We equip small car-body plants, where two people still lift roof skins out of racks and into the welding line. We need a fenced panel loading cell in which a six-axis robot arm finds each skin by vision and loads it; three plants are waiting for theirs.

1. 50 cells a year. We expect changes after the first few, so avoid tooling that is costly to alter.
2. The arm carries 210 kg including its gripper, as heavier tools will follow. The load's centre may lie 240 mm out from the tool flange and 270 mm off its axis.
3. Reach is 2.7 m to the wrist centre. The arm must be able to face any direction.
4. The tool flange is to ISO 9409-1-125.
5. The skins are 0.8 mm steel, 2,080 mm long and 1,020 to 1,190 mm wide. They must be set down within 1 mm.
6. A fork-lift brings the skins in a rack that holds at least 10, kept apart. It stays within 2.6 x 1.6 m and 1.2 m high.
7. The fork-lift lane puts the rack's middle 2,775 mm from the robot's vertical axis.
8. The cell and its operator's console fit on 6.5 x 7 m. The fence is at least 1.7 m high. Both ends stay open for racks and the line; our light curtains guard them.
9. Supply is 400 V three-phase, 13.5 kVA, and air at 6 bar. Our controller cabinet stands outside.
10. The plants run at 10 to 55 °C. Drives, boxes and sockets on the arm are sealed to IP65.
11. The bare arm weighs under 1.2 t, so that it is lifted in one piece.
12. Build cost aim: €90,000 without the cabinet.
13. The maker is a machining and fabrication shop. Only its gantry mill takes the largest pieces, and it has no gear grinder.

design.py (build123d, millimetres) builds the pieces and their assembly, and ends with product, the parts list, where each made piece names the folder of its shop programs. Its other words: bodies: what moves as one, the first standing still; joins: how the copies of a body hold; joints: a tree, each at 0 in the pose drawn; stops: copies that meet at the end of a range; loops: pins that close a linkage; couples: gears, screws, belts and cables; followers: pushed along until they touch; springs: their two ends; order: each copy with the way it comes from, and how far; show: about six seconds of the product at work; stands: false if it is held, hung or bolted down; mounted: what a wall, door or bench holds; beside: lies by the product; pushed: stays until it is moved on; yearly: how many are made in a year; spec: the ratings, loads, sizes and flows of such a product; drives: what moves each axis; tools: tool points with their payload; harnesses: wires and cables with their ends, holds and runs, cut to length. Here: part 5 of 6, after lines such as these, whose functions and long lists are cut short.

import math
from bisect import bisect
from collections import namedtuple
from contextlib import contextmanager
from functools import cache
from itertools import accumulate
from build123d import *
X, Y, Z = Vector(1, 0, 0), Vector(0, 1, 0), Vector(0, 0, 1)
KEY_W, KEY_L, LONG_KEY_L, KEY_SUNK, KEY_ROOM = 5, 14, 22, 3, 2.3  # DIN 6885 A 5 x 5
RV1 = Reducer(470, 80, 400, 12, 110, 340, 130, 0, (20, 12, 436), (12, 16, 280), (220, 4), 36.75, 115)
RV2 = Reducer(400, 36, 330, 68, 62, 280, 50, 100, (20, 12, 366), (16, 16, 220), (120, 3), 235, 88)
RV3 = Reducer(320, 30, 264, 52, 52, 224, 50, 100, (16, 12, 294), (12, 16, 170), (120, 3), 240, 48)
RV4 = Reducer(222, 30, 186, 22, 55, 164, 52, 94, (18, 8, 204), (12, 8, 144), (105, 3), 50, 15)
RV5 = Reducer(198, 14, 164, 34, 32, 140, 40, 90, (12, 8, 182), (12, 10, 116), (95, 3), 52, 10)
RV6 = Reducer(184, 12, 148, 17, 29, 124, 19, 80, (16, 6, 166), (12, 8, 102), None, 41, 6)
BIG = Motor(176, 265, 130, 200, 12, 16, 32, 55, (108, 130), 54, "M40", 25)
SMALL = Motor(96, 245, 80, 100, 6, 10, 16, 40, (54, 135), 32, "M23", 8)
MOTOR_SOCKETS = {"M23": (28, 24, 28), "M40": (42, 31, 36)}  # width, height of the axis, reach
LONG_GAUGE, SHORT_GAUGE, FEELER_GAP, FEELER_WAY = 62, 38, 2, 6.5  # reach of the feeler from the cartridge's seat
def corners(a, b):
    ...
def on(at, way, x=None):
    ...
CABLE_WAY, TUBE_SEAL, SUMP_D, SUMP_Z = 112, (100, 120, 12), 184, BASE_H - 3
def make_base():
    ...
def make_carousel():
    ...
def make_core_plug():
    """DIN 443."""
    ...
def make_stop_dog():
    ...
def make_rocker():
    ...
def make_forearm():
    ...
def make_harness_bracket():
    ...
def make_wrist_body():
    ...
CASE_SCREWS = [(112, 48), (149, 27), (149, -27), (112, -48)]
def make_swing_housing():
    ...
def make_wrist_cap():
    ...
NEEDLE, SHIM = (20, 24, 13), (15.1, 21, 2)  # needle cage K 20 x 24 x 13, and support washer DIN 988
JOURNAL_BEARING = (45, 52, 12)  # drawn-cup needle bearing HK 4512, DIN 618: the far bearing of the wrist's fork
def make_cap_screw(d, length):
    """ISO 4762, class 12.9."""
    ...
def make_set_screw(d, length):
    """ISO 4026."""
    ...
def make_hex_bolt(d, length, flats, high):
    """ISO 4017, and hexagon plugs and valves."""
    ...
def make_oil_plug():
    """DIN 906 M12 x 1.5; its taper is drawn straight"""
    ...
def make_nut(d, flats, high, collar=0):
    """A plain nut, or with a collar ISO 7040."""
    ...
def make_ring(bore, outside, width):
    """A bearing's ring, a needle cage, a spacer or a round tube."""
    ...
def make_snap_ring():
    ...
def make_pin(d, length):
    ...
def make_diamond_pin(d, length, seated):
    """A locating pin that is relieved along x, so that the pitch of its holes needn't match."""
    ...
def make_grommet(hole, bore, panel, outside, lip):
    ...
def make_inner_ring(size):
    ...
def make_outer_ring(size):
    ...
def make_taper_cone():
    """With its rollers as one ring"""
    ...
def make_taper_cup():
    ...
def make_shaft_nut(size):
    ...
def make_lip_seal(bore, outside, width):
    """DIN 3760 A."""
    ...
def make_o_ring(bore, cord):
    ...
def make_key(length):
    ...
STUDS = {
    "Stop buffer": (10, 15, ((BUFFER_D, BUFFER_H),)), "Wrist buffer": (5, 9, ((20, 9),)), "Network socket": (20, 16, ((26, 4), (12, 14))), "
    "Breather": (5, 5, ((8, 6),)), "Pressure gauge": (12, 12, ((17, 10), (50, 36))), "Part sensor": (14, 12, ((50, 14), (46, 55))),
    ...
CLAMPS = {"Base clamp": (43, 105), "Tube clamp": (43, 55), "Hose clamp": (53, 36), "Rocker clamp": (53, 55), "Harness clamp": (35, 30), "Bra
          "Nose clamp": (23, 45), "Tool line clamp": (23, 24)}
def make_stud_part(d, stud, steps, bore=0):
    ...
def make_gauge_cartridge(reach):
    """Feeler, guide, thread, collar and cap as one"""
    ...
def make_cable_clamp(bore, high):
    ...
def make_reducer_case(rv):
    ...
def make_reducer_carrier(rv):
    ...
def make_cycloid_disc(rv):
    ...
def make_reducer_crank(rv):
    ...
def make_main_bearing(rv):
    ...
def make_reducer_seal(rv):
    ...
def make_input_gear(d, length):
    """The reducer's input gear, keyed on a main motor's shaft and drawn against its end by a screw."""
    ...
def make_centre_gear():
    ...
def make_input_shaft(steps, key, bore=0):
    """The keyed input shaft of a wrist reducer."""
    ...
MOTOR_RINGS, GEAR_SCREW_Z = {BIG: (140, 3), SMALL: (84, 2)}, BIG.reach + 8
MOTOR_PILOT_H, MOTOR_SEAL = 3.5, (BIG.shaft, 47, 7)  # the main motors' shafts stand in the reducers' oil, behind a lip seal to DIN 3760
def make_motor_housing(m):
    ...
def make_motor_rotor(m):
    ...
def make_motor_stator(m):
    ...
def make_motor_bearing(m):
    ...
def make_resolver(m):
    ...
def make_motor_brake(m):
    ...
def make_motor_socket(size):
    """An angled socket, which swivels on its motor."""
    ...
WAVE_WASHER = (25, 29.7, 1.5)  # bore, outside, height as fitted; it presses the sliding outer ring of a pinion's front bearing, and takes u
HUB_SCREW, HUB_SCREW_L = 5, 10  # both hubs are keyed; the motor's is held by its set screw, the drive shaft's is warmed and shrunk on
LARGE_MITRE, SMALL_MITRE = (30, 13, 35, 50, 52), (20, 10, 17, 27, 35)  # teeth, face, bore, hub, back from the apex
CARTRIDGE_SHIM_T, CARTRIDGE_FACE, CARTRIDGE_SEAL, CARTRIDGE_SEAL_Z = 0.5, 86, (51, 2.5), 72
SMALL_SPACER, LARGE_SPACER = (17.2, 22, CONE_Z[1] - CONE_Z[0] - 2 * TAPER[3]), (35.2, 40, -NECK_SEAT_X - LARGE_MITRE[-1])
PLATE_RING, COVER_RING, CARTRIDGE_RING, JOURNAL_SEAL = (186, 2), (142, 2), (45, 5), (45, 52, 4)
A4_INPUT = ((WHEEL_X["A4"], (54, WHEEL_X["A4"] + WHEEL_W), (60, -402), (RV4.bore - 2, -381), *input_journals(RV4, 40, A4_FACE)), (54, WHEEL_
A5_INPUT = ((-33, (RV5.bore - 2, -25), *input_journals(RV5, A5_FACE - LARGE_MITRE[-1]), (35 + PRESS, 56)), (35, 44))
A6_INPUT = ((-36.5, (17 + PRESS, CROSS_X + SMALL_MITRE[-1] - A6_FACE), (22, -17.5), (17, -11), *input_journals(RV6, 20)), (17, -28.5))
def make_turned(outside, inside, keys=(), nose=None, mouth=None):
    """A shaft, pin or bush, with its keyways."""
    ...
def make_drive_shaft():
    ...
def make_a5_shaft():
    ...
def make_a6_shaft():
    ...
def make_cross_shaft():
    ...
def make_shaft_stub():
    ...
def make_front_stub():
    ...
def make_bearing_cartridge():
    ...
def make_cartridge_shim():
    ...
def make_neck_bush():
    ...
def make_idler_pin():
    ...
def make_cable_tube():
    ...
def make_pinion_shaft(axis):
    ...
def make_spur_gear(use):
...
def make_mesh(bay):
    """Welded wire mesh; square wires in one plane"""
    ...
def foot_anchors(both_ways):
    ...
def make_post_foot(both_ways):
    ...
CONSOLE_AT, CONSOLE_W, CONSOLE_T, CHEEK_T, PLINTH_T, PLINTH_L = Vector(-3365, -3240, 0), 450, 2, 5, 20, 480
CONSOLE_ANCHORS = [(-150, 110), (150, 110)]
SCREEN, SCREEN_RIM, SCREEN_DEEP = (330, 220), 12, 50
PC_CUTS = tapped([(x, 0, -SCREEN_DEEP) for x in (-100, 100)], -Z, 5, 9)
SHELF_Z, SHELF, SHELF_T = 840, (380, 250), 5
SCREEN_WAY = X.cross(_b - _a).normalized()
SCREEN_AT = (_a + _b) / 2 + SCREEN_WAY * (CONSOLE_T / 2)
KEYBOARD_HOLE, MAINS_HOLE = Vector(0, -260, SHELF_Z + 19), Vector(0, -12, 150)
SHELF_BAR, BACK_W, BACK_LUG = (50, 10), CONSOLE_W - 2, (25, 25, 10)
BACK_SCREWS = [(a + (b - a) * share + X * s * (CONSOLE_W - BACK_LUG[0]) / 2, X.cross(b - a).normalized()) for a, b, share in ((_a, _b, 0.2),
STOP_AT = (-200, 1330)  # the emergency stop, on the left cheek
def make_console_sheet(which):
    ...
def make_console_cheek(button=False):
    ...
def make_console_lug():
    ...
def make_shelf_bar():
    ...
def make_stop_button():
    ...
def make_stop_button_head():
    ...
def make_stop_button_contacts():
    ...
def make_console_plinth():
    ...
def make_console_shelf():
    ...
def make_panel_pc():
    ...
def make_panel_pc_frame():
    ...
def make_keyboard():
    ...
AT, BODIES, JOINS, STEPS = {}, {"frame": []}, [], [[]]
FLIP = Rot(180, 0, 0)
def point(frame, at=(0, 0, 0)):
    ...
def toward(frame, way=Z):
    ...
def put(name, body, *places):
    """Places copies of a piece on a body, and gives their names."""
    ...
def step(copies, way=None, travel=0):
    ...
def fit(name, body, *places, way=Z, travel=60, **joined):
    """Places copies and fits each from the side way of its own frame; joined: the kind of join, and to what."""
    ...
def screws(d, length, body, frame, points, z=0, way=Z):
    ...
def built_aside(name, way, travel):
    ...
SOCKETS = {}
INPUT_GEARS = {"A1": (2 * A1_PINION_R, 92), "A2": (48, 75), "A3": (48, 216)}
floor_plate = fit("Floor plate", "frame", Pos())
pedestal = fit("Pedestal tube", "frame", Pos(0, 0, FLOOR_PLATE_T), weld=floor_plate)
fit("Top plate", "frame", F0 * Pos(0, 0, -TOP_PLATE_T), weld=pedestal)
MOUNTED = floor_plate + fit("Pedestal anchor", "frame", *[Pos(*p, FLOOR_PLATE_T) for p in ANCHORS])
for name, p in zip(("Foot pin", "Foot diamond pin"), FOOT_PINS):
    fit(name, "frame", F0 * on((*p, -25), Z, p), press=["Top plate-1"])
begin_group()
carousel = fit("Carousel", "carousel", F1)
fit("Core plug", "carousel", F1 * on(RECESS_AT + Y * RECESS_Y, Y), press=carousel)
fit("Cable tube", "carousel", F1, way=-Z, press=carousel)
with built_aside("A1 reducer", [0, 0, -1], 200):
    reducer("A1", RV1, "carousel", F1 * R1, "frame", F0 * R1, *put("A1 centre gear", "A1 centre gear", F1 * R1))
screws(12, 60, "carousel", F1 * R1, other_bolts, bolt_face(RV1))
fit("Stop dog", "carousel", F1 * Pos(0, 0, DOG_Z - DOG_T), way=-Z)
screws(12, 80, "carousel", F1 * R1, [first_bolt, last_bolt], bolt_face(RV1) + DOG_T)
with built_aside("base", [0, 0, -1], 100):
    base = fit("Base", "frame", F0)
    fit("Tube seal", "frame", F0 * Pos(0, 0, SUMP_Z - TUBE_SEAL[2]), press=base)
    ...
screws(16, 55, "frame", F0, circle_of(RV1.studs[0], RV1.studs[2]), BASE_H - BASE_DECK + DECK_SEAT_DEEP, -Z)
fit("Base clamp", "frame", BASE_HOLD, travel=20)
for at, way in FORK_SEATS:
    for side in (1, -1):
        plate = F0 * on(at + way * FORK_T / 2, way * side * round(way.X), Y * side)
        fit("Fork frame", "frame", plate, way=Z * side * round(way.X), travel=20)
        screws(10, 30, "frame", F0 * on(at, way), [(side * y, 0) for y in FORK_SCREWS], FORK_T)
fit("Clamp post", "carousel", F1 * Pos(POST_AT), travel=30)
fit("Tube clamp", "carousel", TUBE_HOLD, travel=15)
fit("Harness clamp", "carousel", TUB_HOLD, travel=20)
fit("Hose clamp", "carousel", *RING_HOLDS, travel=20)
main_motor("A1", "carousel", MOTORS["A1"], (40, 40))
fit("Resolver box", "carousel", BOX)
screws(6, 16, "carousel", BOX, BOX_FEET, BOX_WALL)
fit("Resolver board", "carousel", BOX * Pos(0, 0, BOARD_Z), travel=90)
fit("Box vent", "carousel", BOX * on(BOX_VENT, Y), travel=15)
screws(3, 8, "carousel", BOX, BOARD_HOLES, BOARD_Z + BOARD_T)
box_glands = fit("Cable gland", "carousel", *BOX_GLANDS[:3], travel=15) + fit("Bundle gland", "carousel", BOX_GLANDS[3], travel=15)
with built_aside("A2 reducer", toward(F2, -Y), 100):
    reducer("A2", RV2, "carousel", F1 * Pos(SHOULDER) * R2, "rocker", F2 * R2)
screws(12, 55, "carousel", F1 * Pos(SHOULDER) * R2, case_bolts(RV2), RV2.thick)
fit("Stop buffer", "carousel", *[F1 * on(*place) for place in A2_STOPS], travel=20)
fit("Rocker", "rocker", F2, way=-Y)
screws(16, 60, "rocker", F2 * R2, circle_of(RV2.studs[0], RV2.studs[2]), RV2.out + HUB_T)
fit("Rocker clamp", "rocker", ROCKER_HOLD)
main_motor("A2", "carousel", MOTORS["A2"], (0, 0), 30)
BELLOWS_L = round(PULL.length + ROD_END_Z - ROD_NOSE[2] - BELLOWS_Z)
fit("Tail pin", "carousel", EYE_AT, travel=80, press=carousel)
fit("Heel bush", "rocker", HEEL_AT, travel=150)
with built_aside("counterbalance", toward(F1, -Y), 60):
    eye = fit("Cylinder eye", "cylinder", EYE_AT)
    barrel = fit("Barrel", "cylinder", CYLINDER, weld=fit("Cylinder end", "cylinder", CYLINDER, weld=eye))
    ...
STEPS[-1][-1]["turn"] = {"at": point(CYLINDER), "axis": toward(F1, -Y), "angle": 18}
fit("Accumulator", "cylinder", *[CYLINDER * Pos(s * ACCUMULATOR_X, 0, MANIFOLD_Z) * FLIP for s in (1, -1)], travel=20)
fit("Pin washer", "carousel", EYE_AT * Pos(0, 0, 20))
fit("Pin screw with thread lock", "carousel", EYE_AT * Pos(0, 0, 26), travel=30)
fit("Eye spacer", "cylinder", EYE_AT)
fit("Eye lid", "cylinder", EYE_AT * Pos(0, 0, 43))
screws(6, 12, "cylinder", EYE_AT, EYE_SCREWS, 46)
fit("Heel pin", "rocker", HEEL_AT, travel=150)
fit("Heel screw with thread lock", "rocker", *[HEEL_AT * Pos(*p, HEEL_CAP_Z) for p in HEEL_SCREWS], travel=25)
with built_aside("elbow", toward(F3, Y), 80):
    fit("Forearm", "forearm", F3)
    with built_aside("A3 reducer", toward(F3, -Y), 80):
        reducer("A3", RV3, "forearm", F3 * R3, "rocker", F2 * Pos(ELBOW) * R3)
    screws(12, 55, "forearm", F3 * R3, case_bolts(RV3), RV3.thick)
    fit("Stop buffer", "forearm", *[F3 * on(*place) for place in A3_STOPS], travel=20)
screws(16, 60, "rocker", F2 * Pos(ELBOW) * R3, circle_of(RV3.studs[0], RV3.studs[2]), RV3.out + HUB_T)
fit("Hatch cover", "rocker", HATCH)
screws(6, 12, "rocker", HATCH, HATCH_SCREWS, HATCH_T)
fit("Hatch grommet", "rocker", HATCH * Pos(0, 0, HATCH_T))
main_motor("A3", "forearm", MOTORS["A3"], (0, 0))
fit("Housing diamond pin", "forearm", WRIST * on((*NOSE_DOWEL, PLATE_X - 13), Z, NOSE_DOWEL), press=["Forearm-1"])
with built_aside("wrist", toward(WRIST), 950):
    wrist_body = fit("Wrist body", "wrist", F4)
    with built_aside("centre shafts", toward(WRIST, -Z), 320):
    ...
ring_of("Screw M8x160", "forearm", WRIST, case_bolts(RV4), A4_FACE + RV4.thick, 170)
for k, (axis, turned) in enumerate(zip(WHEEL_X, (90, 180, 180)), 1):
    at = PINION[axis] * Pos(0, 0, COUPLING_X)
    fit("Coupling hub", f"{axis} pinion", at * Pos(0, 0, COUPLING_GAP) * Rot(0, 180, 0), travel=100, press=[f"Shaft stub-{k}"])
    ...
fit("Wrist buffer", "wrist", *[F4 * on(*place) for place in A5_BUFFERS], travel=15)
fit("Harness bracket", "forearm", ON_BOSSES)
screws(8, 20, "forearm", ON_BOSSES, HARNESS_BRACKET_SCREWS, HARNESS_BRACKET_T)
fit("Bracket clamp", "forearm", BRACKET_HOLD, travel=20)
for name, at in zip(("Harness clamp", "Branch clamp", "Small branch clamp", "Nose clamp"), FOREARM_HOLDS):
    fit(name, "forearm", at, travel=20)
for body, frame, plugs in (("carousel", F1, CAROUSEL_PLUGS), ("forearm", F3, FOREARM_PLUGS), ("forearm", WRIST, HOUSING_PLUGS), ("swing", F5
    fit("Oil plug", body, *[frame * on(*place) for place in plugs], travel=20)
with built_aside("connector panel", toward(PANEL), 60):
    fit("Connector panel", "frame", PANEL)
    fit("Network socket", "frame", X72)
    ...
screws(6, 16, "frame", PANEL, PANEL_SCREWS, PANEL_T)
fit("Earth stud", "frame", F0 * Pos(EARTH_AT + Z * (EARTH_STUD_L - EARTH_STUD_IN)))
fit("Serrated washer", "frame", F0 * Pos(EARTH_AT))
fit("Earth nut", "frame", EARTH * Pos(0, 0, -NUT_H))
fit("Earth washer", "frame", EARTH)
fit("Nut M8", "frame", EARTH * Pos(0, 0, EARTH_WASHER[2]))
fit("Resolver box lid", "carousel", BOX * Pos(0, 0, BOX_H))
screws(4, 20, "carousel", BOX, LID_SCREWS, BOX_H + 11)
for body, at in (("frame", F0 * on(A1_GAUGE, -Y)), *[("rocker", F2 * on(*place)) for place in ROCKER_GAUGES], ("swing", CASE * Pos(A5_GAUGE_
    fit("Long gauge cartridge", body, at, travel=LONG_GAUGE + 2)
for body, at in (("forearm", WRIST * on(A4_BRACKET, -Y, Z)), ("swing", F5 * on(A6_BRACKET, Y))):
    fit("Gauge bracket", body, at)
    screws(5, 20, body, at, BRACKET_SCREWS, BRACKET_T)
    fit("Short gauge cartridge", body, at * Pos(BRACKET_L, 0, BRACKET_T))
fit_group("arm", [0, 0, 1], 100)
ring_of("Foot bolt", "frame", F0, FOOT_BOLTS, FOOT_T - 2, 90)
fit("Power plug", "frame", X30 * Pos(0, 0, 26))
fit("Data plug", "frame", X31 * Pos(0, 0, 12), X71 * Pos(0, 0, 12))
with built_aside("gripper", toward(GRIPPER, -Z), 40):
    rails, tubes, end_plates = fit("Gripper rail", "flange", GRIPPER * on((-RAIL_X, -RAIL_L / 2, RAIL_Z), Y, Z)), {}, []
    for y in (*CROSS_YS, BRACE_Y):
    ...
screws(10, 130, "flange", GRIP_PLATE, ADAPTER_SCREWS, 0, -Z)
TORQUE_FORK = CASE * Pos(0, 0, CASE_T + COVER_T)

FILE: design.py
SWING_HOLD = TORQUE_FORK * Pos(TORQUE_FORK_CUTS[0].at)
fit("Torque fork", "swing", TORQUE_FORK)
screws(8, 60, "swing", TORQUE_FORK, CASE_SCREWS[1:3], TORQUE_FORK_T)
fit("Tool line clamp", "swing", SWING_HOLD)

# Rack, with its stack of roof skins
RACK = Pos(RACK_AT)
SILL_X, END_Y, DECK_MID = (RACK_W - RACK_TUBE) / 2, (RACK_L - RACK_TUBE) / 2, RACK_DECK + RACK_TUBE / 2
LOCATOR_OFF = (RACK_TUBE + LOCATOR_D) / 2 + LOCATOR_GAP
for at in [RACK * Pos(*p) for p in corners(SILL_X - LOCATOR_OFF, COLUMN_Y + LOCATOR_OFF)]:
    foot = fit("Locator foot", "frame", at * Rot(0, 0, 90))
    fit("Rack locator", "frame", at * Pos(0, 0, POST_FOOT_T), weld=foot)
    MOUNTED += foot + fit("Fence anchor", "frame", *[at * Rot(0, 0, 90) * Pos(*p, POST_FOOT_T) for p in foot_anchors(True)])
LATCHES = {}  # by column and level: body, copy, place
with built_aside("rack", [0, 0, 1], 300):
    sills = fit("Rack sill", "frame", RACK * on((-SILL_X, -RACK_L / 2, DECK_MID), Y))
    ys = [t * y for t in (-1, 1) for y in (END_Y, INNER_SKID.Y, COLUMN_Y)]
    beams = dict(zip(ys, fit("Rack beam", "frame", *[RACK * on((RACK_TUBE / 2 - SILL_X, y, DECK_MID), X) for y in ys], weld=sills)))
    sills += fit("Rack sill", "frame", RACK * on((SILL_X, -RACK_L / 2, DECK_MID), Y), way=X, weld=beams.values())
    for t, guide_x in zip((-1, 1), GUIDE_XS):
        y = t * END_Y
        posts = [fit("Rack post", "frame", RACK * Pos(s * SILL_X, y, DECK_TOP), weld=[sill])[0] for s, sill in zip((-1, 1), sills)]
        struts = fit("Rack strut", "frame", *[RACK * Pos(s * (SILL_X - END_WING), y, DECK_TOP) for s in (-1, 1)], weld=[beams[y]])
        end_rail = fit("Rack beam", "frame", RACK * on((RACK_TUBE / 2 - SILL_X, y, RACK_MID), X), way=X, weld=posts + struts)
        for s, sill, post in zip((-1, 1), sills, posts):
            strut = fit("Rack strut", "frame", RACK * Pos(s * SILL_X, y - t * SIDE_WING, DECK_TOP), weld=[sill])
            side_rail = fit("Rack side rail", "frame", RACK * on((s * SILL_X, y - t * RACK_TUBE / 2, RACK_MID), -Y * t), way=X, weld=[post, *strut])
            fit("Rack side wing", "frame", RACK * on((s * SILL_X, y - t * SIDE_WING, MID_TOP), Z, Y * t), way=Y, weld=[post, *side_rail])
            wing_at = RACK * on((s * (SILL_X - END_WING), y, MID_TOP), Z, X * s)
            fit("Rack end wing", "frame", wing_at, way=Y, weld=[post, *end_rail])
            if s < 0 < t:
                fit("Rack label plate", "frame", wing_at * Rot(90, 0, 0), weld=[post, *end_rail])
            guide = fit("Rack guide", "frame", RACK * Pos(s * guide_x, y - t * (RACK_TUBE + GUIDE) / 2, RACK_DECK), way=-Y * t, weld=[beams[y], *end_rail])
            fit("Rack skid", "frame", RACK * on((s * SILL_X, y, 0), Z, -X * s), way=-Z, weld=[sill, beams[y]])
            fit("Rack skid", "frame", RACK * on((s * INNER_SKID.X, t * INNER_SKID.Y, 0), Z, X * s), way=-Z, weld=[beams[t * INNER_SKID.Y]])
            fit("Rack cap", "frame", RACK * Pos(s * SILL_X, y, RACK_H), press=[post])
            fit("Rack cap", "frame", AT["Rack side rail"][-1] * Pos(0, 0, SIDE_WING), travel=20, press=side_rail)
            fit("Rack guide cap", "frame", AT["Rack guide"][-1] * Pos(0, 0, GUIDE_H - RACK_DECK), press=guide)
    for c, (s, y) in enumerate(corners(1, COLUMN_Y), 1):
        edge = (ROOF_FRONT + ROOF_BACK) / 4 - (ROOF_FRONT - ROOF_BACK) / 2 * y / ROOF_L
        at = RACK * on((s * (edge + COLUMN_GAP), y, DECK_TOP), Z, X * s)
        unit = put("Stacking column", "frame", at)
        for k, pivot in enumerate(LATCH_PIVOTS):
            body = f"latch {(c - 1) * ROOFS + k + 1}"
            unit += put("Stacking latch", body, at * Pos(pivot))
            LATCHES[c, k] = body, unit[-1], at * Pos(pivot)
        step(unit, [0, 0, 1], RACK_H)
        JOINS.append([unit[0], beams[y], "weld"])
for k, pivot in enumerate(LATCH_PIVOTS):
    fit("Roof skin", f"roof {k + 1}", RACK * Pos(0, 0, DECK_TOP + pivot.Z + LATCH_T / 2), travel=round(RACK_H - pivot.Z))
    STEPS[-1][-1]["aside"] = {copy: toward(at, Vector(LATCH[0][0], 0, LATCH[0][1]).rotate(Axis.Y, LATCH_BACK) - (LATCH[0][0], 0, LATCH[0][1])) for (_, level), (_, copy, at) in LATCHES.items() if level > k}

# Fence
for start, heading, bays in FENCE:
    posts = [Pos(*start) * Rot(0, 0, heading) * Pos(x, 0) for x in (0, *accumulate(BAYS[bay] for bay in bays))]
    for k, at in enumerate(posts):
        inner, foot_at = 0 < k < len(bays), at * Rot(0, 0, 180 * (k == len(bays)))
        foot = fit("Middle foot" if inner else "End foot", "frame", foot_at)
        post = fit("Fence post", "frame", at * Pos(0, 0, POST_FOOT_T), weld=foot)
        fit("Post sleeve", "frame", *[foot_at * on((-POST / 2, 0, z), X) for z in FENCE_BOLTS], weld=post)
        fit("Post cap", "frame", at * Pos(0, 0, FENCE_H), press=post)
        MOUNTED += foot + fit("Fence anchor", "frame", *[foot_at * Pos(*p, POST_FOOT_T) for p in foot_anchors(inner)])
    for bay, at in zip(bays, posts):
        count, width = fields(bay)
        with built_aside(f"fence panel {len(AT.get('Fence stile', [])) + 1}", toward(at, Y), 60):
            rail = fit(f"{bay.capitalize()} fence rail", "frame", at * on((POST / 2, 0, FENCE_GAP + FRAME / 2), X))
            stiles = fit("Fence stile", "frame", *[at * Pos((POST + FRAME) / 2 + k * (width + FRAME), 0, STILE_Z) for k in range(count + 1)], weld=rail)
            for stile, x in ((stiles[0], POST / 2), (stiles[-1], BAYS[bay] - POST / 2 - FRAME)):
                fit("Stile sleeve", "frame", *[at * on((x, 0, z), X) for z in FENCE_BOLTS], weld=[stile])
            meshes = [fit(f"{bay.capitalize()} mesh", "frame", at * Pos(POST / 2 + FRAME + k * (width + FRAME), MESH_Y, STILE_Z), way=Y, weld=rail + stiles[k:k + 2])[0] for k in range(count)]
            fit(f"{bay.capitalize()} fence rail", "frame", at * on((POST / 2, 0, FENCE_H - FRAME / 2), X), way=Y, weld=stiles + meshes)
    for k, at in enumerate(posts):
        head, nut = -POST / 2 - FRAME * (k > 0), POST / 2 + FRAME * (k < len(bays))
        bolts = put(f"Screw M8x{130 if 0 < k < len(bays) else 100}", "frame", *[at * on((head, 0, z), -X) for z in FENCE_BOLTS])
        STEPS[-1].append({"put": bolts, "path": [toward(at, -X * 135), [0, 0, 100]]})
        STEPS[-1].append({"put": put("Nut M8", "frame", *[at * on((nut, 0, z), X, Z) for z in FENCE_BOLTS]), "path": [toward(at, X * 20), [0, 0, 100]]})

# Console
CONSOLE = Pos(CONSOLE_AT)
plinth = fit("Console plinth", "frame", CONSOLE * Pos(0, -PLINTH_L / 2))
cheeks = [fit(name, "frame", CONSOLE * on((x, 0, 0), X), way=Y, weld=plinth)[0] for name, x in (("Console cheek", CONSOLE_W / 2), ("Console button cheek", -CONSOLE_W / 2 - CHEEK_T))]
front = fit("Console front", "frame", CONSOLE, way=-Y, travel=120, weld=cheeks)
fit("Console face", "frame", CONSOLE, way=-Y, travel=120, weld=cheeks)
SHELF_AT = CONSOLE * Pos(0, KEYBOARD_HOLE.Y - (CONSOLE_T + SHELF[1]) / 2, SHELF_Z)
shelf = fit("Console shelf", "frame", SHELF_AT, way=-Y, weld=front)
fit("Shelf bar", "frame", CONSOLE * on((-CONSOLE_W / 2, KEYBOARD_HOLE.Y + (CONSOLE_T + SHELF_BAR[1]) / 2, SHELF_Z + SHELF_T - SHELF_BAR[0] / 2), X, Z), way=-Y, travel=300, weld=cheeks + front)
BACK_SEATS = [CONSOLE * on(p + way * CONSOLE_T / 2, way) for p, way in BACK_SCREWS]
for k, at in enumerate(BACK_SEATS):
    fit("Console lug", "frame", at * Pos(0, 0, -CONSOLE_T - BACK_LUG[2]), weld=[cheeks[k % 2]])
MOUNTED += plinth + fit("Console anchor", "frame", *[CONSOLE * Pos(x, y - PLINTH_L / 2, PLINTH_T) for x, y in CONSOLE_ANCHORS])
fit("Keyboard grommet", "frame", CONSOLE * on(KEYBOARD_HOLE + Y * CONSOLE_T / 2, Y))
fit("Keyboard", "frame", SHELF_AT * Pos(0, 0, SHELF_T), rests=shelf)
STOP_BUTTON = CONSOLE * on((-CONSOLE_W / 2 - CHEEK_T, *STOP_AT), -X)
step(put("Stop button", "frame", STOP_BUTTON) + put("Stop button head", "stop button", STOP_BUTTON), toward(STOP_BUTTON), 30)
fit("Stop button contacts", "frame", STOP_BUTTON, way=-Z, travel=30)
PANEL_PC, MAINS = CONSOLE * on(SCREEN_AT, SCREEN_WAY), CONSOLE * on(MAINS_HOLE + Y * CONSOLE_T / 2, Y)
fit("Panel PC", "frame", PANEL_PC)
fit("Panel PC frame", "frame", PANEL_PC * Pos(0, 0, -CONSOLE_T), way=-Z, travel=250)
screws(5, 10, "frame", PANEL_PC, [tuple(c.at)[:2] for c in PC_CUTS], -SCREEN_DEEP - 3, -Z)
with built_aside("console back", [0, 1, 0], 150):
    fit("Console back", "frame", CONSOLE)
    mains_gland = fit("Bundle gland", "frame", MAINS, travel=20)
    fit("Locknut", "frame", MAINS * Pos(0, 0, -CONSOLE_T) * FLIP, travel=20)
fit("Screw M6x12", "frame", *BACK_SEATS, travel=20)

if __name__ == "__main__":
    assembly = Compound(children=[
        *[at * make_floor_plate() for at in AT["Floor plate"]],  # Floor plate
        *[at * make_pedestal_tube() for at in AT["Pedestal tube"]],  # Pedestal tube
        *[at * make_top_plate() for at in AT["Top plate"]],  # Top plate
        *[at * make_anchor(20, FLOOR_PLATE_T) for at in AT["Pedestal anchor"]],  # Pedestal anchor
        *[at * make_pin(20, 50) for at in AT["Foot pin"]],  # Foot pin
        *[at * make_diamond_pin(20, 50, 25) for at in AT["Foot diamond pin"]],  # Foot diamond pin
        *[at * make_carousel() for at in AT["Carousel"]],  # Carousel
        *[at * make_cable_tube() for at in AT["Cable tube"]],  # Cable tube
        *[at * make_centre_gear() for at in AT["A1 centre gear"]],  # A1 centre gear
        *[at * make_reducer_case(RV1) for at in AT["A1 reducer case"]],  # A1 reducer case
        *[at * make_main_bearing(RV1) for at in AT["A1 main bearing"]],  # A1 main bearing
        *[at * make_reducer_seal(RV1) for at in AT["A1 lip seal"]],  # A1 lip seal
        *[at * make_reducer_carrier(RV1) for at in AT["A1 reducer carrier"]],  # A1 reducer carrier
        *[at * make_cycloid_disc(RV1) for at in AT["A1 cycloid disc"]],  # A1 cycloid disc
        *[at * make_reducer_crank(RV1) for at in AT["A1 eccentric"]],  # A1 eccentric
        *[at * make_o_ring(395, 3) for at in AT["Seal ring 395x3"]],  # Seal ring 395x3
        *[at * make_o_ring(220, 4) for at in AT["Seal ring 220x4"]],  # Seal ring 220x4
        *[at * make_cap_screw(12, 60) for at in AT["Screw M12x60"]],  # Screw M12x60
        *[at * make_stop_dog() for at in AT["Stop dog"]],  # Stop dog
        *[at * make_cap_screw(12, 80) for at in AT["Screw M12x80"]],  # Screw M12x80
        *[at * make_core_plug() for at in AT["Core plug"]],  # Core plug
        *[at * make_stud_part(*STUDS["Stop buffer"]) for at in AT["Stop buffer"]],  # Stop buffer
        *[at * make_base() for at in AT["Base"]],  # Base
        *[at * make_lip_seal(*TUBE_SEAL) for at in AT["Tube seal"]],  # Tube seal
        *[at * make_oil_plug() for at in AT["Oil plug"]],  # Oil plug
        *[at * make_cap_screw(16, 55) for at in AT["Screw M16x55"]],  # Screw M16x55
        *[at * make_cable_clamp(*CLAMPS["Base clamp"]) for at in AT["Base clamp"]],  # Base clamp
        *[at * make_hex_bolt(24, 65, 36, 15) for at in AT["Foot bolt"]],  # Foot bolt
        *[at * make_fork_frame() for at in AT["Fork frame"]],  # Fork frame
        *[at * make_cap_screw(10, 30) for at in AT["Screw M10x30"]],  # Screw M10x30
        *[at * make_stop_pawl() for at in AT["Stop pawl"]],  # Stop pawl
        *[at * make_pawl_pin() for at in AT["Pawl pin"]],  # Pawl pin
        *[at * make_stop_cover() for at in AT["Stop cover"]],  # Stop cover
        *[at * make_connector_panel() for at in AT["Connector panel"]],  # Connector panel
        *[at * make_panel_gasket() for at in AT["Panel gasket"]],  # Panel gasket
        *[at * make_power_socket() for at in AT["Power socket"]],  # Power socket
        *[at * make_turned(*DATA_SOCKET) for at in AT["Data socket"]],  # Data socket
        *[at * make_stud_part(*STUDS["Network socket"]) for at in AT["Network socket"]],  # Network socket
        *[at * make_stud_part(*STUDS["Air inlet"]) for at in AT["Air inlet"]],  # Air inlet
        *[at * make_nut(20, 24, 4) for at in AT["Locknut"]],  # Locknut
        *[at * make_nut(DATA_SOCKET_D, 30, 4) for at in AT["Socket nut"]],  # Socket nut
        *[at * make_ring(*PANEL_SPACER) for at in AT["Panel spacer"]],  # Panel spacer
        *[at * make_set_screw(8, EARTH_STUD_L) for at in AT["Earth stud"]],  # Earth stud
        *[at * make_ring(*SERRATED_WASHER) for at in AT["Serrated washer"]],  # Serrated washer
        *[at * make_nut(8, 13, NUT_H) for at in AT["Earth nut"]],  # Earth nut
        *[at * make_ring(*EARTH_WASHER) for at in AT["Earth washer"]],  # Earth washer
        *[at * make_cap_screw(6, 16) for at in AT["Screw M6x16"]],  # Screw M6x16
        *[at * make_power_plug() for at in AT["Power plug"]],  # Power plug
        *[at * make_pin(28, 64) for at in AT["Data plug"]],  # Data plug
        *[at * make_clamp_post() for at in AT["Clamp post"]],  # Clamp post
        *[at * make_cable_clamp(*CLAMPS["Tube clamp"]) for at in AT["Tube clamp"]],  # Tube clamp
        *[at * make_cable_clamp(*CLAMPS["Hose clamp"]) for at in AT["Hose clamp"]],  # Hose clamp
        *[at * make_motor_socket("M23") for at in AT["Main motor socket"]],  # Main motor socket
        *[at * make_motor_socket("M40") for at in AT["Main motor power socket"]],  # Main motor power socket
        *[at * make_motor_housing(BIG) for at in AT["Main motor housing"]],  # Main motor housing
        *[at * make_motor_stator(BIG) for at in AT["Main motor stator"]],  # Main motor stator
        *[at * make_motor_rotor(BIG) for at in AT["Main motor rotor"]],  # Main motor rotor
        *[at * make_motor_bearing(BIG) for at in AT["Main motor bearing"]],  # Main motor bearing
        *[at * make_motor_brake(BIG) for at in AT["Main motor brake"]],  # Main motor brake
        *[at * make_resolver(BIG) for at in AT["Main motor resolver"]],  # Main motor resolver
        *[at * make_lip_seal(*MOTOR_SEAL) for at in AT["Main motor seal"]],  # Main motor seal
        *[at * make_o_ring(140, 3) for at in AT["Seal ring 140x3"]],  # Seal ring 140x3
        *[at * make_input_gear(*INPUT_GEARS["A1"]) for at in AT["A1 input gear"]],  # A1 input gear
        *[at * make_cap_screw(12, 25) for at in AT["Gear screw with thread lock"]],  # Gear screw with thread lock
        *[at * make_cap_screw(12, 35) for at in AT["Screw M12x35"]],  # Screw M12x35
        *[at * make_resolver_box() for at in AT["Resolver box"]],  # Resolver box
        *[at * make_resolver_board() for at in AT["Resolver board"]],  # Resolver board
        *[at * make_stud_part(*STUDS["Box vent"]) for at in AT["Box vent"]],  # Box vent
        *[at * make_cap_screw(3, 8) for at in AT["Screw M3x8"]],  # Screw M3x8
        *[at * make_stud_part(*STUDS["Cable gland"]) for at in AT["Cable gland"]],  # Cable gland
        *[at * make_stud_part(*STUDS["Bundle gland"]) for at in AT["Bundle gland"]],  # Bundle gland
        *[at * make_reducer_case(RV2) for at in AT["A2 reducer case"]],  # A2 reducer case
        *[at * make_main_bearing(RV2) for at in AT["A2 main bearing"]],  # A2 main bearing
        *[at * make_reducer_seal(RV2) for at in AT["A2 lip seal"]],  # A2 lip seal
        *[at * make_reducer_carrier(RV2) for at in AT["A2 reducer carrier"]],  # A2 reducer carrier
        *[at * make_cycloid_disc(RV2) for at in AT["A2 cycloid disc"]],  # A2 cycloid disc
        *[at * make_reducer_crank(RV2) for at in AT["A2 eccentric"]],  # A2 eccentric
        *[at * make_o_ring(325, 3) for at in AT["Seal ring 325x3"]],  # Seal ring 325x3
        *[at * make_o_ring(120, 3) for at in AT["Seal ring 120x3"]],  # Seal ring 120x3
        *[at * make_cap_screw(12, 55) for at in AT["Screw M12x55"]],  # Screw M12x55
        *[at * make_rocker() for at in AT["Rocker"]],  # Rocker
        *[at * make_cap_screw(16, 60) for at in AT["Screw M16x60"]],  # Screw M16x60
        *[at * make_cable_clamp(*CLAMPS["Rocker clamp"]) for at in AT["Rocker clamp"]],  # Rocker clamp
        *[at * make_input_gear(*INPUT_GEARS["A2"]) for at in AT["A2 input gear"]],  # A2 input gear
        *[at * make_cap_screw(12, 30) for at in AT["Screw M12x30"]],  # Screw M12x30
        *[at * make_tail_pin() for at in AT["Tail pin"]],  # Tail pin
        *[at * make_cylinder_eye() for at in AT["Cylinder eye"]],  # Cylinder eye
        *[at * make_cylinder_end() for at in AT["Cylinder end"]],  # Cylinder end

        *[at * make_barrel() for at in AT["Barrel"]],  # Barrel
        *[at * make_manifold() for at in AT["Manifold"]],  # Manifold
        *[at * make_piston_rod() for at in AT["Piston rod"]],  # Piston rod
        *[at * make_o_ring(*ROD_RING) for at in AT["Seal ring 22x2.5"]],  # Seal ring 22x2.5
        *[at * make_piston() for at in AT["Piston"]],  # Piston
        *[at * make_piston_seal() for at in AT["Piston seal"]],  # Piston seal
        *[at * make_ring(*GUIDE_RING) for at in AT["Guide band"]],  # Guide band
        *[at * make_cylinder_gland() for at in AT["Cylinder gland"]],  # Cylinder gland
        *[at * make_o_ring(59, 3) for at in AT["Gland seal"]],  # Gland seal
        *[at * make_lip_seal(ROD_D - 1, CUP_GROOVE[0], 7) for at in AT["Rod seal"]],  # Rod seal
        *[at * make_lip_seal(ROD_D - 0.6, WIPER_GROOVE[0], 4.8) for at in AT["Rod wiper"]],  # Rod wiper
        *[at * make_ring(ROD_D + BAND_PLAY, *BAND_GROOVE[::2]) for at in AT["Rod guide band"]],  # Rod guide band
        *[at * make_cap_screw(8, 30) for at in AT["Screw M8x30"]],  # Screw M8x30
        *[at * make_bellows(BELLOWS_L) for at in AT["Bellows"]],  # Bellows
        *[at * make_rod_eye() for at in AT["Rod eye"]],  # Rod eye
        *[at * make_outer_ring("NNF 5008") for at in AT["NNF 5008 outer ring"]],  # NNF 5008 outer ring
        *[at * make_inner_ring("NNF 5008") for at in AT["NNF 5008 inner ring"]],  # NNF 5008 inner ring
        *[at * make_accumulator() for at in AT["Accumulator"]],  # Accumulator
        *[at * make_hex_bolt(16, 11, 22, 16) for at in AT["Filling valve"]],  # Filling valve
        *[at * make_hex_bolt(16, 11, 22, 8) for at in AT["Rupture disc"]],  # Rupture disc
        *[at * make_stud_part(*STUDS["Breather"]) for at in AT["Breather"]],  # Breather
        *[at * make_stud_part(*STUDS["Pressure gauge"]) for at in AT["Pressure gauge"]],  # Pressure gauge
        *[at * make_outer_ring("NNF 5010") for at in AT["NNF 5010 outer ring"]],  # NNF 5010 outer ring
        *[at * make_inner_ring("NNF 5010") for at in AT["NNF 5010 inner ring"]],  # NNF 5010 inner ring
        *[at * make_pin_washer() for at in AT["Pin washer"]],  # Pin washer
        *[at * make_cap_screw(12, 25) for at in AT["Pin screw with thread lock"]],  # Pin screw with thread lock
        *[at * make_eye_spacer() for at in AT["Eye spacer"]],  # Eye spacer
        *[at * make_eye_lid() for at in AT["Eye lid"]],  # Eye lid
        *[at * make_cap_screw(6, 12) for at in AT["Screw M6x12"]],  # Screw M6x12
        *[at * make_heel_pin() for at in AT["Heel pin"]],  # Heel pin
        *[at * make_heel_bush() for at in AT["Heel bush"]],  # Heel bush
        *[at * make_cap_screw(6, 20) for at in AT["Heel screw with thread lock"]],  # Heel screw with thread lock
        *[at * make_forearm() for at in AT["Forearm"]],  # Forearm
        *[at * make_reducer_case(RV3) for at in AT["A3 reducer case"]],  # A3 reducer case
        *[at * make_main_bearing(RV3) for at in AT["A3 main bearing"]],  # A3 main bearing
        *[at * make_reducer_seal(RV3) for at in AT["A3 lip seal"]],  # A3 lip seal
        *[at * make_reducer_carrier(RV3) for at in AT["A3 reducer carrier"]],  # A3 reducer carrier
        *[at * make_cycloid_disc(RV3) for at in AT["A3 cycloid disc"]],  # A3 cycloid disc
        *[at * make_reducer_crank(RV3) for at in AT["A3 eccentric"]],  # A3 eccentric
        *[at * make_o_ring(259, 3) for at in AT["Seal ring 259x3"]],  # Seal ring 259x3
        *[at * make_hatch_cover() for at in AT["Hatch cover"]],  # Hatch cover
        *[at * make_grommet(HATCH_HOLE, 72, HATCH_T, 92, 4) for at in AT["Hatch grommet"]],  # Hatch grommet
        *[at * make_input_gear(*INPUT_GEARS["A3"]) for at in AT["A3 input gear"]],  # A3 input gear
        *[at * make_wrist_body() for at in AT["Wrist body"]],  # Wrist body
        *[at * make_a5_shaft() for at in AT["A5 shaft"]],  # A5 shaft
        *[at * make_neck_bush() for at in AT["Neck bush"]],  # Neck bush
        *[at * make_inner_ring("6007") for at in AT["6007 inner ring"]],  # 6007 inner ring
        *[at * make_outer_ring("6007") for at in AT["6007 outer ring"]],  # 6007 outer ring
        *[at * make_ring(*LARGE_SPACER) for at in AT["Large spacer"]],  # Large spacer
        *[at * make_key(KEY_L) for at in AT["Key"]],  # Key
        *[at * make_key(LONG_KEY_L) for at in AT["Long key"]],  # Long key
        *[at * make_mitre_gear(*LARGE_MITRE) for at in AT["Large mitre gear"]],  # Large mitre gear
        *[at * make_ring(*NEEDLE) for at in AT["Needle bearing"]],  # Needle bearing
        *[at * make_a6_shaft() for at in AT["A6 shaft"]],  # A6 shaft
        *[at * make_mitre_gear(*SMALL_MITRE) for at in AT["Small mitre gear"]],  # Small mitre gear
        *[at * make_swing_housing() for at in AT["Swing housing"]],  # Swing housing
        *[at * make_bearing_cartridge() for at in AT["Bearing cartridge"]],  # Bearing cartridge
        *[at * make_cartridge_shim() for at in AT["Cartridge shim"]],  # Cartridge shim
        *[at * make_o_ring(*CARTRIDGE_SEAL) for at in AT["Seal ring 51x2.5"]],  # Seal ring 51x2.5
        *[at * make_cap_screw(4, 12) for at in AT["Screw M4x12"]],  # Screw M4x12
        *[at * make_cross_shaft() for at in AT["Cross shaft"]],  # Cross shaft
        *[at * make_taper_cone() for at in AT["30203 inner ring"]],  # 30203 inner ring
        *[at * make_taper_cup() for at in AT["30203 outer ring"]],  # 30203 outer ring
        *[at * make_outer_ring("6903") for at in AT["6903 outer ring"]],  # 6903 outer ring
        *[at * make_inner_ring("6903") for at in AT["6903 inner ring"]],  # 6903 inner ring
        *[at * make_ring(*WAVE_WASHER) for at in AT["Wave washer"]],  # Wave washer
        *[at * make_ring(*SMALL_SPACER) for at in AT["Small spacer"]],  # Small spacer
        *[at * make_ring(*SHIM) for at in AT["Support washer"]],  # Support washer
        *[at * make_snap_ring() for at in AT["Snap ring"]],  # Snap ring
        *[at * make_input_shaft(*A5_INPUT) for at in AT["A5 input shaft"]],  # A5 input shaft
        *[at * make_reducer_case(RV5) for at in AT["A5 reducer case"]],  # A5 reducer case
        *[at * make_main_bearing(RV5) for at in AT["A5 main bearing"]],  # A5 main bearing
        *[at * make_reducer_seal(RV5) for at in AT["A5 lip seal"]],  # A5 lip seal
        *[at * make_reducer_carrier(RV5) for at in AT["A5 reducer carrier"]],  # A5 reducer carrier
        *[at * make_cycloid_disc(RV5) for at in AT["A5 cycloid disc"]],  # A5 cycloid disc
        *[at * make_reducer_crank(RV5) for at in AT["A5 eccentric"]],  # A5 eccentric
        *[at * make_o_ring(159, 3) for at in AT["Seal ring 159x3"]],  # Seal ring 159x3
        *[at * make_o_ring(95, 3) for at in AT["Seal ring 95x3"]],  # Seal ring 95x3
        *[at * make_wrist_cap() for at in AT["Wrist cap"]],  # Wrist cap
        *[at * make_cap_screw(8, 40) for at in AT["Screw M8x40"]],  # Screw M8x40
        *[at * make_cap_screw(10, 110) for at in AT["Screw M10x110"]],  # Screw M10x110
        *[at * make_o_ring(*CARTRIDGE_RING) for at in AT["Seal ring 45x5"]],  # Seal ring 45x5
        *[at * make_gear_case() for at in AT["Gear case"]],  # Gear case
        *[at * make_lip_seal(*JOURNAL_SEAL) for at in AT["Journal seal"]],  # Journal seal
        *[at * make_ring(*JOURNAL_BEARING) for at in AT["Journal bearing"]],  # Journal bearing
        *[at * make_idler_pin() for at in AT["Idler pin"]],  # Idler pin
        *[at * make_spur_gear("transfer") for at in AT["Transfer gear"]],  # Transfer gear
        *[at * make_shaft_nut("KM3") for at in AT["Shaft nut KM3"]],  # Shaft nut KM3
        *[at * make_ring(NEEDLE[0] + 0.1, 35, 1) for at in AT["Thrust washer"]],  # Thrust washer
        *[at * make_spur_gear("idler") for at in AT["Idler gear"]],  # Idler gear
        *[at * make_cover_seal() for at in AT["Cover seal"]],  # Cover seal
        *[at * make_wrist_cover() for at in AT["Wrist cover"]],  # Wrist cover
        *[at * make_cap_screw(8, 45) for at in AT["Screw M8x45"]],  # Screw M8x45
        *[at * make_cap_screw(8, 20) for at in AT["Screw M8x20"]],  # Screw M8x20
        *[at * make_input_shaft(*A6_INPUT) for at in AT["A6 input shaft"]],  # A6 input shaft
        *[at * make_reducer_case(RV6) for at in AT["A6 reducer case"]],  # A6 reducer case
        *[at * make_main_bearing(RV6) for at in AT["A6 main bearing"]],  # A6 main bearing
        *[at * make_reducer_seal(RV6) for at in AT["A6 lip seal"]],  # A6 lip seal
        *[at * make_reducer_carrier(RV6) for at in AT["A6 reducer carrier"]],  # A6 reducer carrier
        *[at * make_cycloid_disc(RV6) for at in AT["A6 cycloid disc"]],  # A6 cycloid disc
        *[at * make_reducer_crank(RV6) for at in AT["A6 eccentric"]],  # A6 eccentric
        *[at * make_o_ring(143, 3) for at in AT["Seal ring 143x3"]],  # Seal ring 143x3
        *[at * make_pin(RV6.bore + 0.2, 6) for at in AT["Sealing cap"]],  # Sealing cap
        *[at * make_cap_screw(6, 25) for at in AT["Screw M6x25"]],  # Screw M6x25
        *[at * make_tool_flange() for at in AT["Tool flange"]],  # Tool flange
        *[at * make_input_shaft(*A4_INPUT) for at in AT["A4 input shaft"]],  # A4 input shaft
        *[at * make_reducer_case(RV4) for at in AT["A4 reducer case"]],  # A4 reducer case
        *[at * make_main_bearing(RV4) for at in AT["A4 main bearing"]],  # A4 main bearing
        *[at * make_reducer_seal(RV4) for at in AT["A4 lip seal"]],  # A4 lip seal
        *[at * make_reducer_carrier(RV4) for at in AT["A4 reducer carrier"]],  # A4 reducer carrier
        *[at * make_cycloid_disc(RV4) for at in AT["A4 cycloid disc"]],  # A4 cycloid disc
        *[at * make_reducer_crank(RV4) for at in AT["A4 eccentric"]],  # A4 eccentric
        *[at * make_o_ring(181, 3) for at in AT["Seal ring 181x3"]],  # Seal ring 181x3
        *[at * make_o_ring(105, 3) for at in AT["Seal ring 105x3"]],  # Seal ring 105x3
        *[at * make_input_housing() for at in AT["Input housing"]],  # Input housing
        *[at * make_spur_gear("A4") for at in AT["A4 wheel"]],  # A4 wheel
        *[at * make_pinion_shaft("A4") for at in AT["A4 pinion shaft"]],  # A4 pinion shaft
        *[at * make_spur_gear("A5") for at in AT["A5 wheel"]],  # A5 wheel
        *[at * make_shaft_nut("KM7") for at in AT["Shaft nut KM7"]],  # Shaft nut KM7
        *[at * make_pinion_shaft("A5") for at in AT["A5 pinion shaft"]],  # A5 pinion shaft
        *[at * make_spur_gear("A6") for at in AT["A6 wheel"]],  # A6 wheel
        *[at * make_pinion_shaft("A6") for at in AT["A6 pinion shaft"]],  # A6 pinion shaft
        *[at * make_pin(8, 20) for at in AT["Housing pin"]],  # Housing pin
        *[at * make_diamond_pin(8, 20, 13) for at in AT["Housing diamond pin"]],  # Housing diamond pin
        *[at * make_bearing_plate() for at in AT["Bearing plate"]],  # Bearing plate
        *[at * make_inner_ring("6202") for at in AT["6202 inner ring"]],  # 6202 inner ring
        *[at * make_outer_ring("6202") for at in AT["6202 outer ring"]],  # 6202 outer ring
        *[at * make_o_ring(186, 2) for at in AT["Seal ring 186x2"]],  # Seal ring 186x2
        *[at * make_lip_seal(16, 24, 7) for at in AT["Pinion seal"]],  # Pinion seal
        *[at * make_drive_shaft() for at in AT["Drive shaft"]],  # Drive shaft
        *[at * make_shaft_stub() for at in AT["Shaft stub"]],  # Shaft stub
        *[at * make_front_stub() for at in AT["Front stub"]],  # Front stub
        *[at * make_clamp_coupling() for at in AT["Clamp coupling"]],  # Clamp coupling
        *[at * make_cap_screw(5, 16) for at in AT["Screw M5x16"]],  # Screw M5x16
        *[at * make_cap_screw(8, 160) for at in AT["Screw M8x160"]],  # Screw M8x160
        *[at * make_coupling_hub() for at in AT["Coupling hub"]],  # Coupling hub
        *[at * make_coupling_spider() for at in AT["Coupling spider"]],  # Coupling spider
        *[at * make_set_screw(HUB_SCREW, HUB_SCREW_L) for at in AT["Hub screw"]],  # Hub screw
        *[at * make_motor_socket("M23") for at in AT["Wrist motor socket"]],  # Wrist motor socket
        *[at * make_motor_housing(SMALL) for at in AT["Wrist motor housing"]],  # Wrist motor housing
        *[at * make_motor_stator(SMALL) for at in AT["Wrist motor stator"]],  # Wrist motor stator
        *[at * make_motor_rotor(SMALL) for at in AT["Wrist motor rotor"]],  # Wrist motor rotor
        *[at * make_motor_bearing(SMALL) for at in AT["Wrist motor bearing"]],  # Wrist motor bearing
        *[at * make_motor_brake(SMALL) for at in AT["Wrist motor brake"]],  # Wrist motor brake
        *[at * make_resolver(SMALL) for at in AT["Wrist motor resolver"]],  # Wrist motor resolver
        *[at * make_o_ring(*MOTOR_RINGS[SMALL]) for at in AT["Seal ring 84x2"]],  # Seal ring 84x2
        *[at * make_cap_screw(6, 20) for at in AT["Screw M6x20"]],  # Screw M6x20
        *[at * make_stud_part(*STUDS["Wrist buffer"]) for at in AT["Wrist buffer"]],  # Wrist buffer
        *[at * make_cable_clamp(*CLAMPS["Harness clamp"]) for at in AT["Harness clamp"]],  # Harness clamp
        *[at * make_cable_clamp(*CLAMPS["Branch clamp"]) for at in AT["Branch clamp"]],  # Branch clamp
        *[at * make_cable_clamp(*CLAMPS["Small branch clamp"]) for at in AT["Small branch clamp"]],  # Small branch clamp
        *[at * make_harness_bracket() for at in AT["Harness bracket"]],  # Harness bracket
        *[at * make_cable_clamp(*CLAMPS["Bracket clamp"]) for at in AT["Bracket clamp"]],  # Bracket clamp
        *[at * make_cable_clamp(*CLAMPS["Nose clamp"]) for at in AT["Nose clamp"]],  # Nose clamp
        *[at * make_cable_clamp(*CLAMPS["Tool line clamp"]) for at in AT["Tool line clamp"]],  # Tool line clamp
        *[at * make_gauge_cartridge(LONG_GAUGE) for at in AT["Long gauge cartridge"]],  # Long gauge cartridge
        *[at * make_gauge_cartridge(SHORT_GAUGE) for at in AT["Short gauge cartridge"]],  # Short gauge cartridge
        *[at * make_gauge_bracket() for at in AT["Gauge bracket"]],  # Gauge bracket
        *[at * make_cap_screw(5, 20) for at in AT["Screw M5x20"]],  # Screw M5x20
        *[at * make_diamond_pin(10, 24, 12) for at in AT["Tool pin"]],  # Tool pin
        *[at * make_diamond_pin(10, 22, 12) for at in AT["Plate pin"]],  # Plate pin
        *[at * make_gripper_rail() for at in AT["Gripper rail"]],  # Gripper rail
        *[at * make_block(*JOINT_PLATE) for at in AT["Joint plate"]],  # Joint plate
        *[at * make_tube_saddle() for at in AT["Tube saddle"]],  # Tube saddle
        *[at * make_cross_tube() for at in AT["Cross tube"]],  # Cross tube
        *[at * make_crush_sleeve(RAIL) for at in AT["Rail sleeve"]],  # Rail sleeve
        *[at * make_outrigger() for at in AT["Outrigger"]],  # Outrigger
        *[at * make_rail_cap() for at in AT["Rail cap"]],  # Rail cap
        *[at * make_outrigger_cap() for at in AT["Outrigger cap"]],  # Outrigger cap
        *[at * make_cross_clamp(OUTRIGGER_D) for at in AT["Sensor clamp"]],  # Sensor clamp
        *[at * make_cross_clamp(OUTRIGGER_D, True) for at in AT["Sensor clamp cap"]],  # Sensor clamp cap
        *[at * make_stem(STEMS["Sensor stem"]) for at in AT["Sensor stem"]],  # Sensor stem
        *[at * make_stem(STEMS["Long sensor stem"]) for at in AT["Long sensor stem"]],  # Long sensor stem
        *[at * make_stem(STEMS["Approach stem"]) for at in AT["Approach stem"]],  # Approach stem
        *[at * make_scanner() for at in AT["Scanner"]],  # Scanner
        *[at * make_stud_part(*STUDS["Part sensor"]) for at in AT["Part sensor"]],  # Part sensor
        *[at * make_stud_part(*STUDS["Approach sensor"]) for at in AT["Approach sensor"]],  # Approach sensor
        *[at * make_cross_clamp(CROSS_D) for at in AT["Cup clamp"]],  # Cup clamp
        *[at * make_cross_clamp(CROSS_D, True) for at in AT["Cup clamp cap"]],  # Cup clamp cap
        *[at * make_stem(STEMS["Cup stem"]) for at in AT["Cup stem"]],  # Cup stem
        *[at * make_stem(STEMS["Short cup stem"]) for at in AT["Short cup stem"]],  # Short cup stem
        *[at * make_cup_joint() for at in AT["Cup joint"]],  # Cup joint
        *[at * make_cup_joint_ball() for at in AT["Cup joint ball"]],  # Cup joint ball
        *[at * make_suction_cup() for at in AT["Suction cup"]],  # Suction cup
        *[at * make_stud_part(*STUDS["Hose fitting"]) for at in AT["Hose fitting"]],  # Hose fitting
        *[at * make_stud_part(*STUDS["Stem plug"]) for at in AT["Stem plug"]],  # Stem plug
        *[at * make_gripper_plate() for at in AT["Gripper plate"]],  # Gripper plate
        *[at * make_bridge_plate() for at in AT["Bridge plate"]],  # Bridge plate
        *[at * make_cap_screw(8, 110) for at in AT["Screw M8x110"]],  # Screw M8x110
        *[at * make_nut(8, 13, NUT_H, 2.4) for at in AT["Nut M8"]],  # Nut M8
        *[at * make_module(VALVES, VALVE_SCREWS) for at in AT["Valve block"]],  # Valve block
        *[at * make_cap_screw(6, 60) for at in AT["Screw M6x60"]],  # Screw M6x60
        *[at * make_module(SWITCH, SWITCH_SCREWS) for at in AT["Ethernet switch"]],  # Ethernet switch
        *[at * make_cap_screw(6, 45) for at in AT["Screw M6x45"]],  # Screw M6x45
        *[at * make_tie_mount() for at in AT["Tie mount"]],  # Tie mount
        *[at * make_swivel_rotor() for at in AT["Swivel rotor"]],  # Swivel rotor
        *[at * make_swivel_ring() for at in AT["Swivel ring"]],  # Swivel ring
        *[at * make_gripper_adapter() for at in AT["Gripper adapter"]],  # Gripper adapter
        *[at * make_cap_screw(10, 130) for at in AT["Screw M10x130"]],  # Screw M10x130
        *[at * make_torque_fork() for at in AT["Torque fork"]],  # Torque fork
        *[at * make_cap_screw(8, 60) for at in AT["Screw M8x60"]],  # Screw M8x60
        *[at * make_resolver_box_lid() for at in AT["Resolver box lid"]],  # Resolver box lid
        *[at * make_cap_screw(4, 20) for at in AT["Screw M4x20"]],  # Screw M4x20
        *[at * make_post_foot(True) for at in AT["Locator foot"]],  # Locator foot
        *[at * make_rack_locator() for at in AT["Rack locator"]],  # Rack locator
        *[at * make_square_tube(*TUBES["Rack sill"]) for at in AT["Rack sill"]],  # Rack sill
        *[at * make_square_tube(*TUBES["Rack beam"]) for at in AT["Rack beam"]],  # Rack beam
        *[at * make_square_tube(*TUBES["Rack post"]) for at in AT["Rack post"]],  # Rack post
        *[at * make_square_tube(*TUBES["Rack strut"]) for at in AT["Rack strut"]],  # Rack strut
        *[at * make_square_tube(*TUBES["Rack guide"]) for at in AT["Rack guide"]],  # Rack guide
        *[at * make_rack_wing(END_WING) for at in AT["Rack end wing"]],  # Rack end wing
        *[at * make_rack_wing(SIDE_WING) for at in AT["Rack side wing"]],  # Rack side wing
        *[at * make_label_plate() for at in AT["Rack label plate"]],  # Rack label plate
        *[at * make_tube_cap(GUIDE, RACK_WALL) for at in AT["Rack guide cap"]],  # Rack guide cap
        *[at * make_square_tube(*TUBES["Rack side rail"]) for at in AT["Rack side rail"]],  # Rack side rail
        *[at * make_rack_skid() for at in AT["Rack skid"]],  # Rack skid
        *[at * make_tube_cap(RACK_TUBE, RACK_WALL) for at in AT["Rack cap"]],  # Rack cap
        *[at * make_stacking_column() for at in AT["Stacking column"]],  # Stacking column
        *[at * make_stacking_latch() for at in AT["Stacking latch"]],  # Stacking latch
        *[at * make_roof_skin() for at in AT["Roof skin"]],  # Roof skin
        *[at * make_post_foot(False) for at in AT["End foot"]],  # End foot
        *[at * make_square_tube(*TUBES["Fence post"]) for at in AT["Fence post"]],  # Fence post
        *[at * make_crush_sleeve(POST) for at in AT["Post sleeve"]],  # Post sleeve
        *[at * make_tube_cap(POST, POST_WALL) for at in AT["Post cap"]],  # Post cap
        *[at * make_anchor(10, POST_FOOT_T) for at in AT["Fence anchor"]],  # Fence anchor
        *[at * make_post_foot(True) for at in AT["Middle foot"]],  # Middle foot
        *[at * make_square_tube(*TUBES["Wide fence rail"]) for at in AT["Wide fence rail"]],  # Wide fence rail
        *[at * make_square_tube(*TUBES["Fence stile"]) for at in AT["Fence stile"]],  # Fence stile
        *[at * make_crush_sleeve(FRAME) for at in AT["Stile sleeve"]],  # Stile sleeve
        *[at * make_mesh("wide") for at in AT["Wide mesh"]],  # Wide mesh
        *[at * make_square_tube(*TUBES["Narrow fence rail"]) for at in AT["Narrow fence rail"]],  # Narrow fence rail
        *[at * make_mesh("narrow") for at in AT["Narrow mesh"]],  # Narrow mesh
        *[at * make_cap_screw(8, 100) for at in AT["Screw M8x100"]],  # Screw M8x100
        *[at * make_cap_screw(8, 130) for at in AT["Screw M8x130"]],  # Screw M8x130
        *[at * make_square_tube(*TUBES["Middle fence rail"]) for at in AT["Middle fence rail"]],  # Middle fence rail
        *[at * make_mesh("middle") for at in AT["Middle mesh"]],  # Middle mesh
        *[at * make_square_tube(*TUBES["Gate fence rail"]) for at in AT["Gate fence rail"]],  # Gate fence rail
        *[at * make_mesh("gate") for at in AT["Gate mesh"]],  # Gate mesh
        *[at * make_console_plinth() for at in AT["Console plinth"]],  # Console plinth
        *[at * make_console_cheek() for at in AT["Console cheek"]],  # Console cheek
        *[at * make_console_cheek(True) for at in AT["Console button cheek"]],  # Console button cheek
        *[at * make_console_sheet("front") for at in AT["Console front"]],  # Console front
        *[at * make_console_sheet("face") for at in AT["Console face"]],  # Console face
        *[at * make_console_shelf() for at in AT["Console shelf"]],  # Console shelf
        *[at * make_shelf_bar() for at in AT["Shelf bar"]],  # Shelf bar

        *[at * make_console_lug() for at in AT["Console lug"]],  # Console lug
        *[at * make_anchor(20, PLINTH_T) for at in AT["Console anchor"]],  # Console anchor
        *[at * make_grommet(20, 15, CONSOLE_T, 25, 2) for at in AT["Keyboard grommet"]],  # Keyboard grommet
        *[at * make_keyboard() for at in AT["Keyboard"]],  # Keyboard
        *[at * make_stop_button() for at in AT["Stop button"]],  # Stop button
        *[at * make_stop_button_head() for at in AT["Stop button head"]],  # Stop button head
        *[at * make_stop_button_contacts() for at in AT["Stop button contacts"]],  # Stop button contacts
        *[at * make_panel_pc() for at in AT["Panel PC"]],  # Panel PC
        *[at * make_panel_pc_frame() for at in AT["Panel PC frame"]],  # Panel PC frame
        *[at * make_cap_screw(5, 10) for at in AT["Screw M5x10"]],  # Screw M5x10
        *[at * make_console_sheet("back") for at in AT["Console back"]],  # Console back
    ])

# ---------------------------------------------------------------- Wiring
# Rails, all from the controller's cabinet, which also holds their fuses, the amplifiers and the two-channel stop circuit that cuts them and drops the brakes:
#   400 V three-phase: socket X30, three screened phases and an earth core to each motor. The windings give 1.4 N m/A:
#     A1 to A3 take 25 A for their standing torque and 63 A for a second at their peak, on 10 mm2 and M40 plugs; A4 to A6 take 8 A and 20 A, on 1.5 mm2 and M23 plugs
#   earth, 16 mm2: to its own stud in the base
#   24 V 10 mA in each channel of the stop circuit: through the two opening contacts of the console's stop button; the line's light curtains and the safe limits of the work space act on it in the cabinet
#   24 V 0.9 A for each brake: socket X30, two cores of its motor's cable
#   24 V 0.3 A and RS-485 for the resolver board: socket X31 to J1; J2 to J7 excite and read the resolvers and thermistors of A1 to A6, whose screens end in the box's glands
#   24 V 1.8 A and fieldbus for the gripper: socket X71, through the swivel to the valve block, which feeds the Ethernet switch, four part sensors and the approach sensor
#   Gigabit Ethernet: socket X72, through the swivel to the switch, which feeds the two scanners and takes their point clouds
#   6 bar air: the air inlet, through the swivel to the valve block's ejectors, and a hose to each suction cup
#   24 V 1.7 A and Ethernet for the console's panel PC, whose USB port feeds the keyboard
HARNESSES = []
SIGNAL_COLOURS = ("white", "brown", "green", "yellow", "grey", "pink", "blue", "red")  # DIN 47100
BUS_CABLE, HOSE = {"kind": "4x0.34 screened robot cable", "d": 5.7}, {"kind": "PU hose 8x6 grey", "d": 8}
TOOL_CABLE, NET_CABLE = {"kind": "4x0.5 screened robot cable", "d": 6}, {"kind": "Cat6 robot cable", "d": 6.4}
LAST_OF_ARM, LAST_OF_TOOL = "Nose clamp-1", "Tool line clamp-1"


def harness(name, ends, holds, runs, cables, **words):
    HARNESSES.append({"name": name, "ends": ends, "holds": holds, "runs": runs, "cables": cables, **words})


def end(copy, by, frame, at=(0, 0, 0), out=Z, **words):
    return {"on": copy, "by": by, "at": point(frame, at), "out": toward(frame, out), **words}


def clamp_hold(copy, frame):
    return {"by": copy, "at": point(frame, Z * CLAMPS[copy.split("-")[0]][1]), "along": toward(frame, X)}


def gland_hold(copy, frame):
    return {"by": copy, "at": point(frame, Z * 6), "along": toward(frame)}


def led(frame, *points):
    return [point(frame, p) for p in points]


def motor_end(axis, resolver=False):
    copy, kind, frame = SOCKETS[axis][resolver]
    _, high, reach = MOTOR_SOCKETS[kind]
    return end(copy, f"{kind} {12 if resolver else 6}", frame, (reach, 0, high), X, keyed=f"sleeve marked {axis}")


def board_end(number):
    return {"board": "Resolver board-1", "ref": f"J{number}", "fitted_in_place": True, "keyed": f"sleeve marked J{number}"}


def signal_cores(nets, *amps):
    return [[net, str(k + 1), str(k + 1), SIGNAL_COLOURS[k], amps[k > 1]] for k, net in enumerate(nets)]
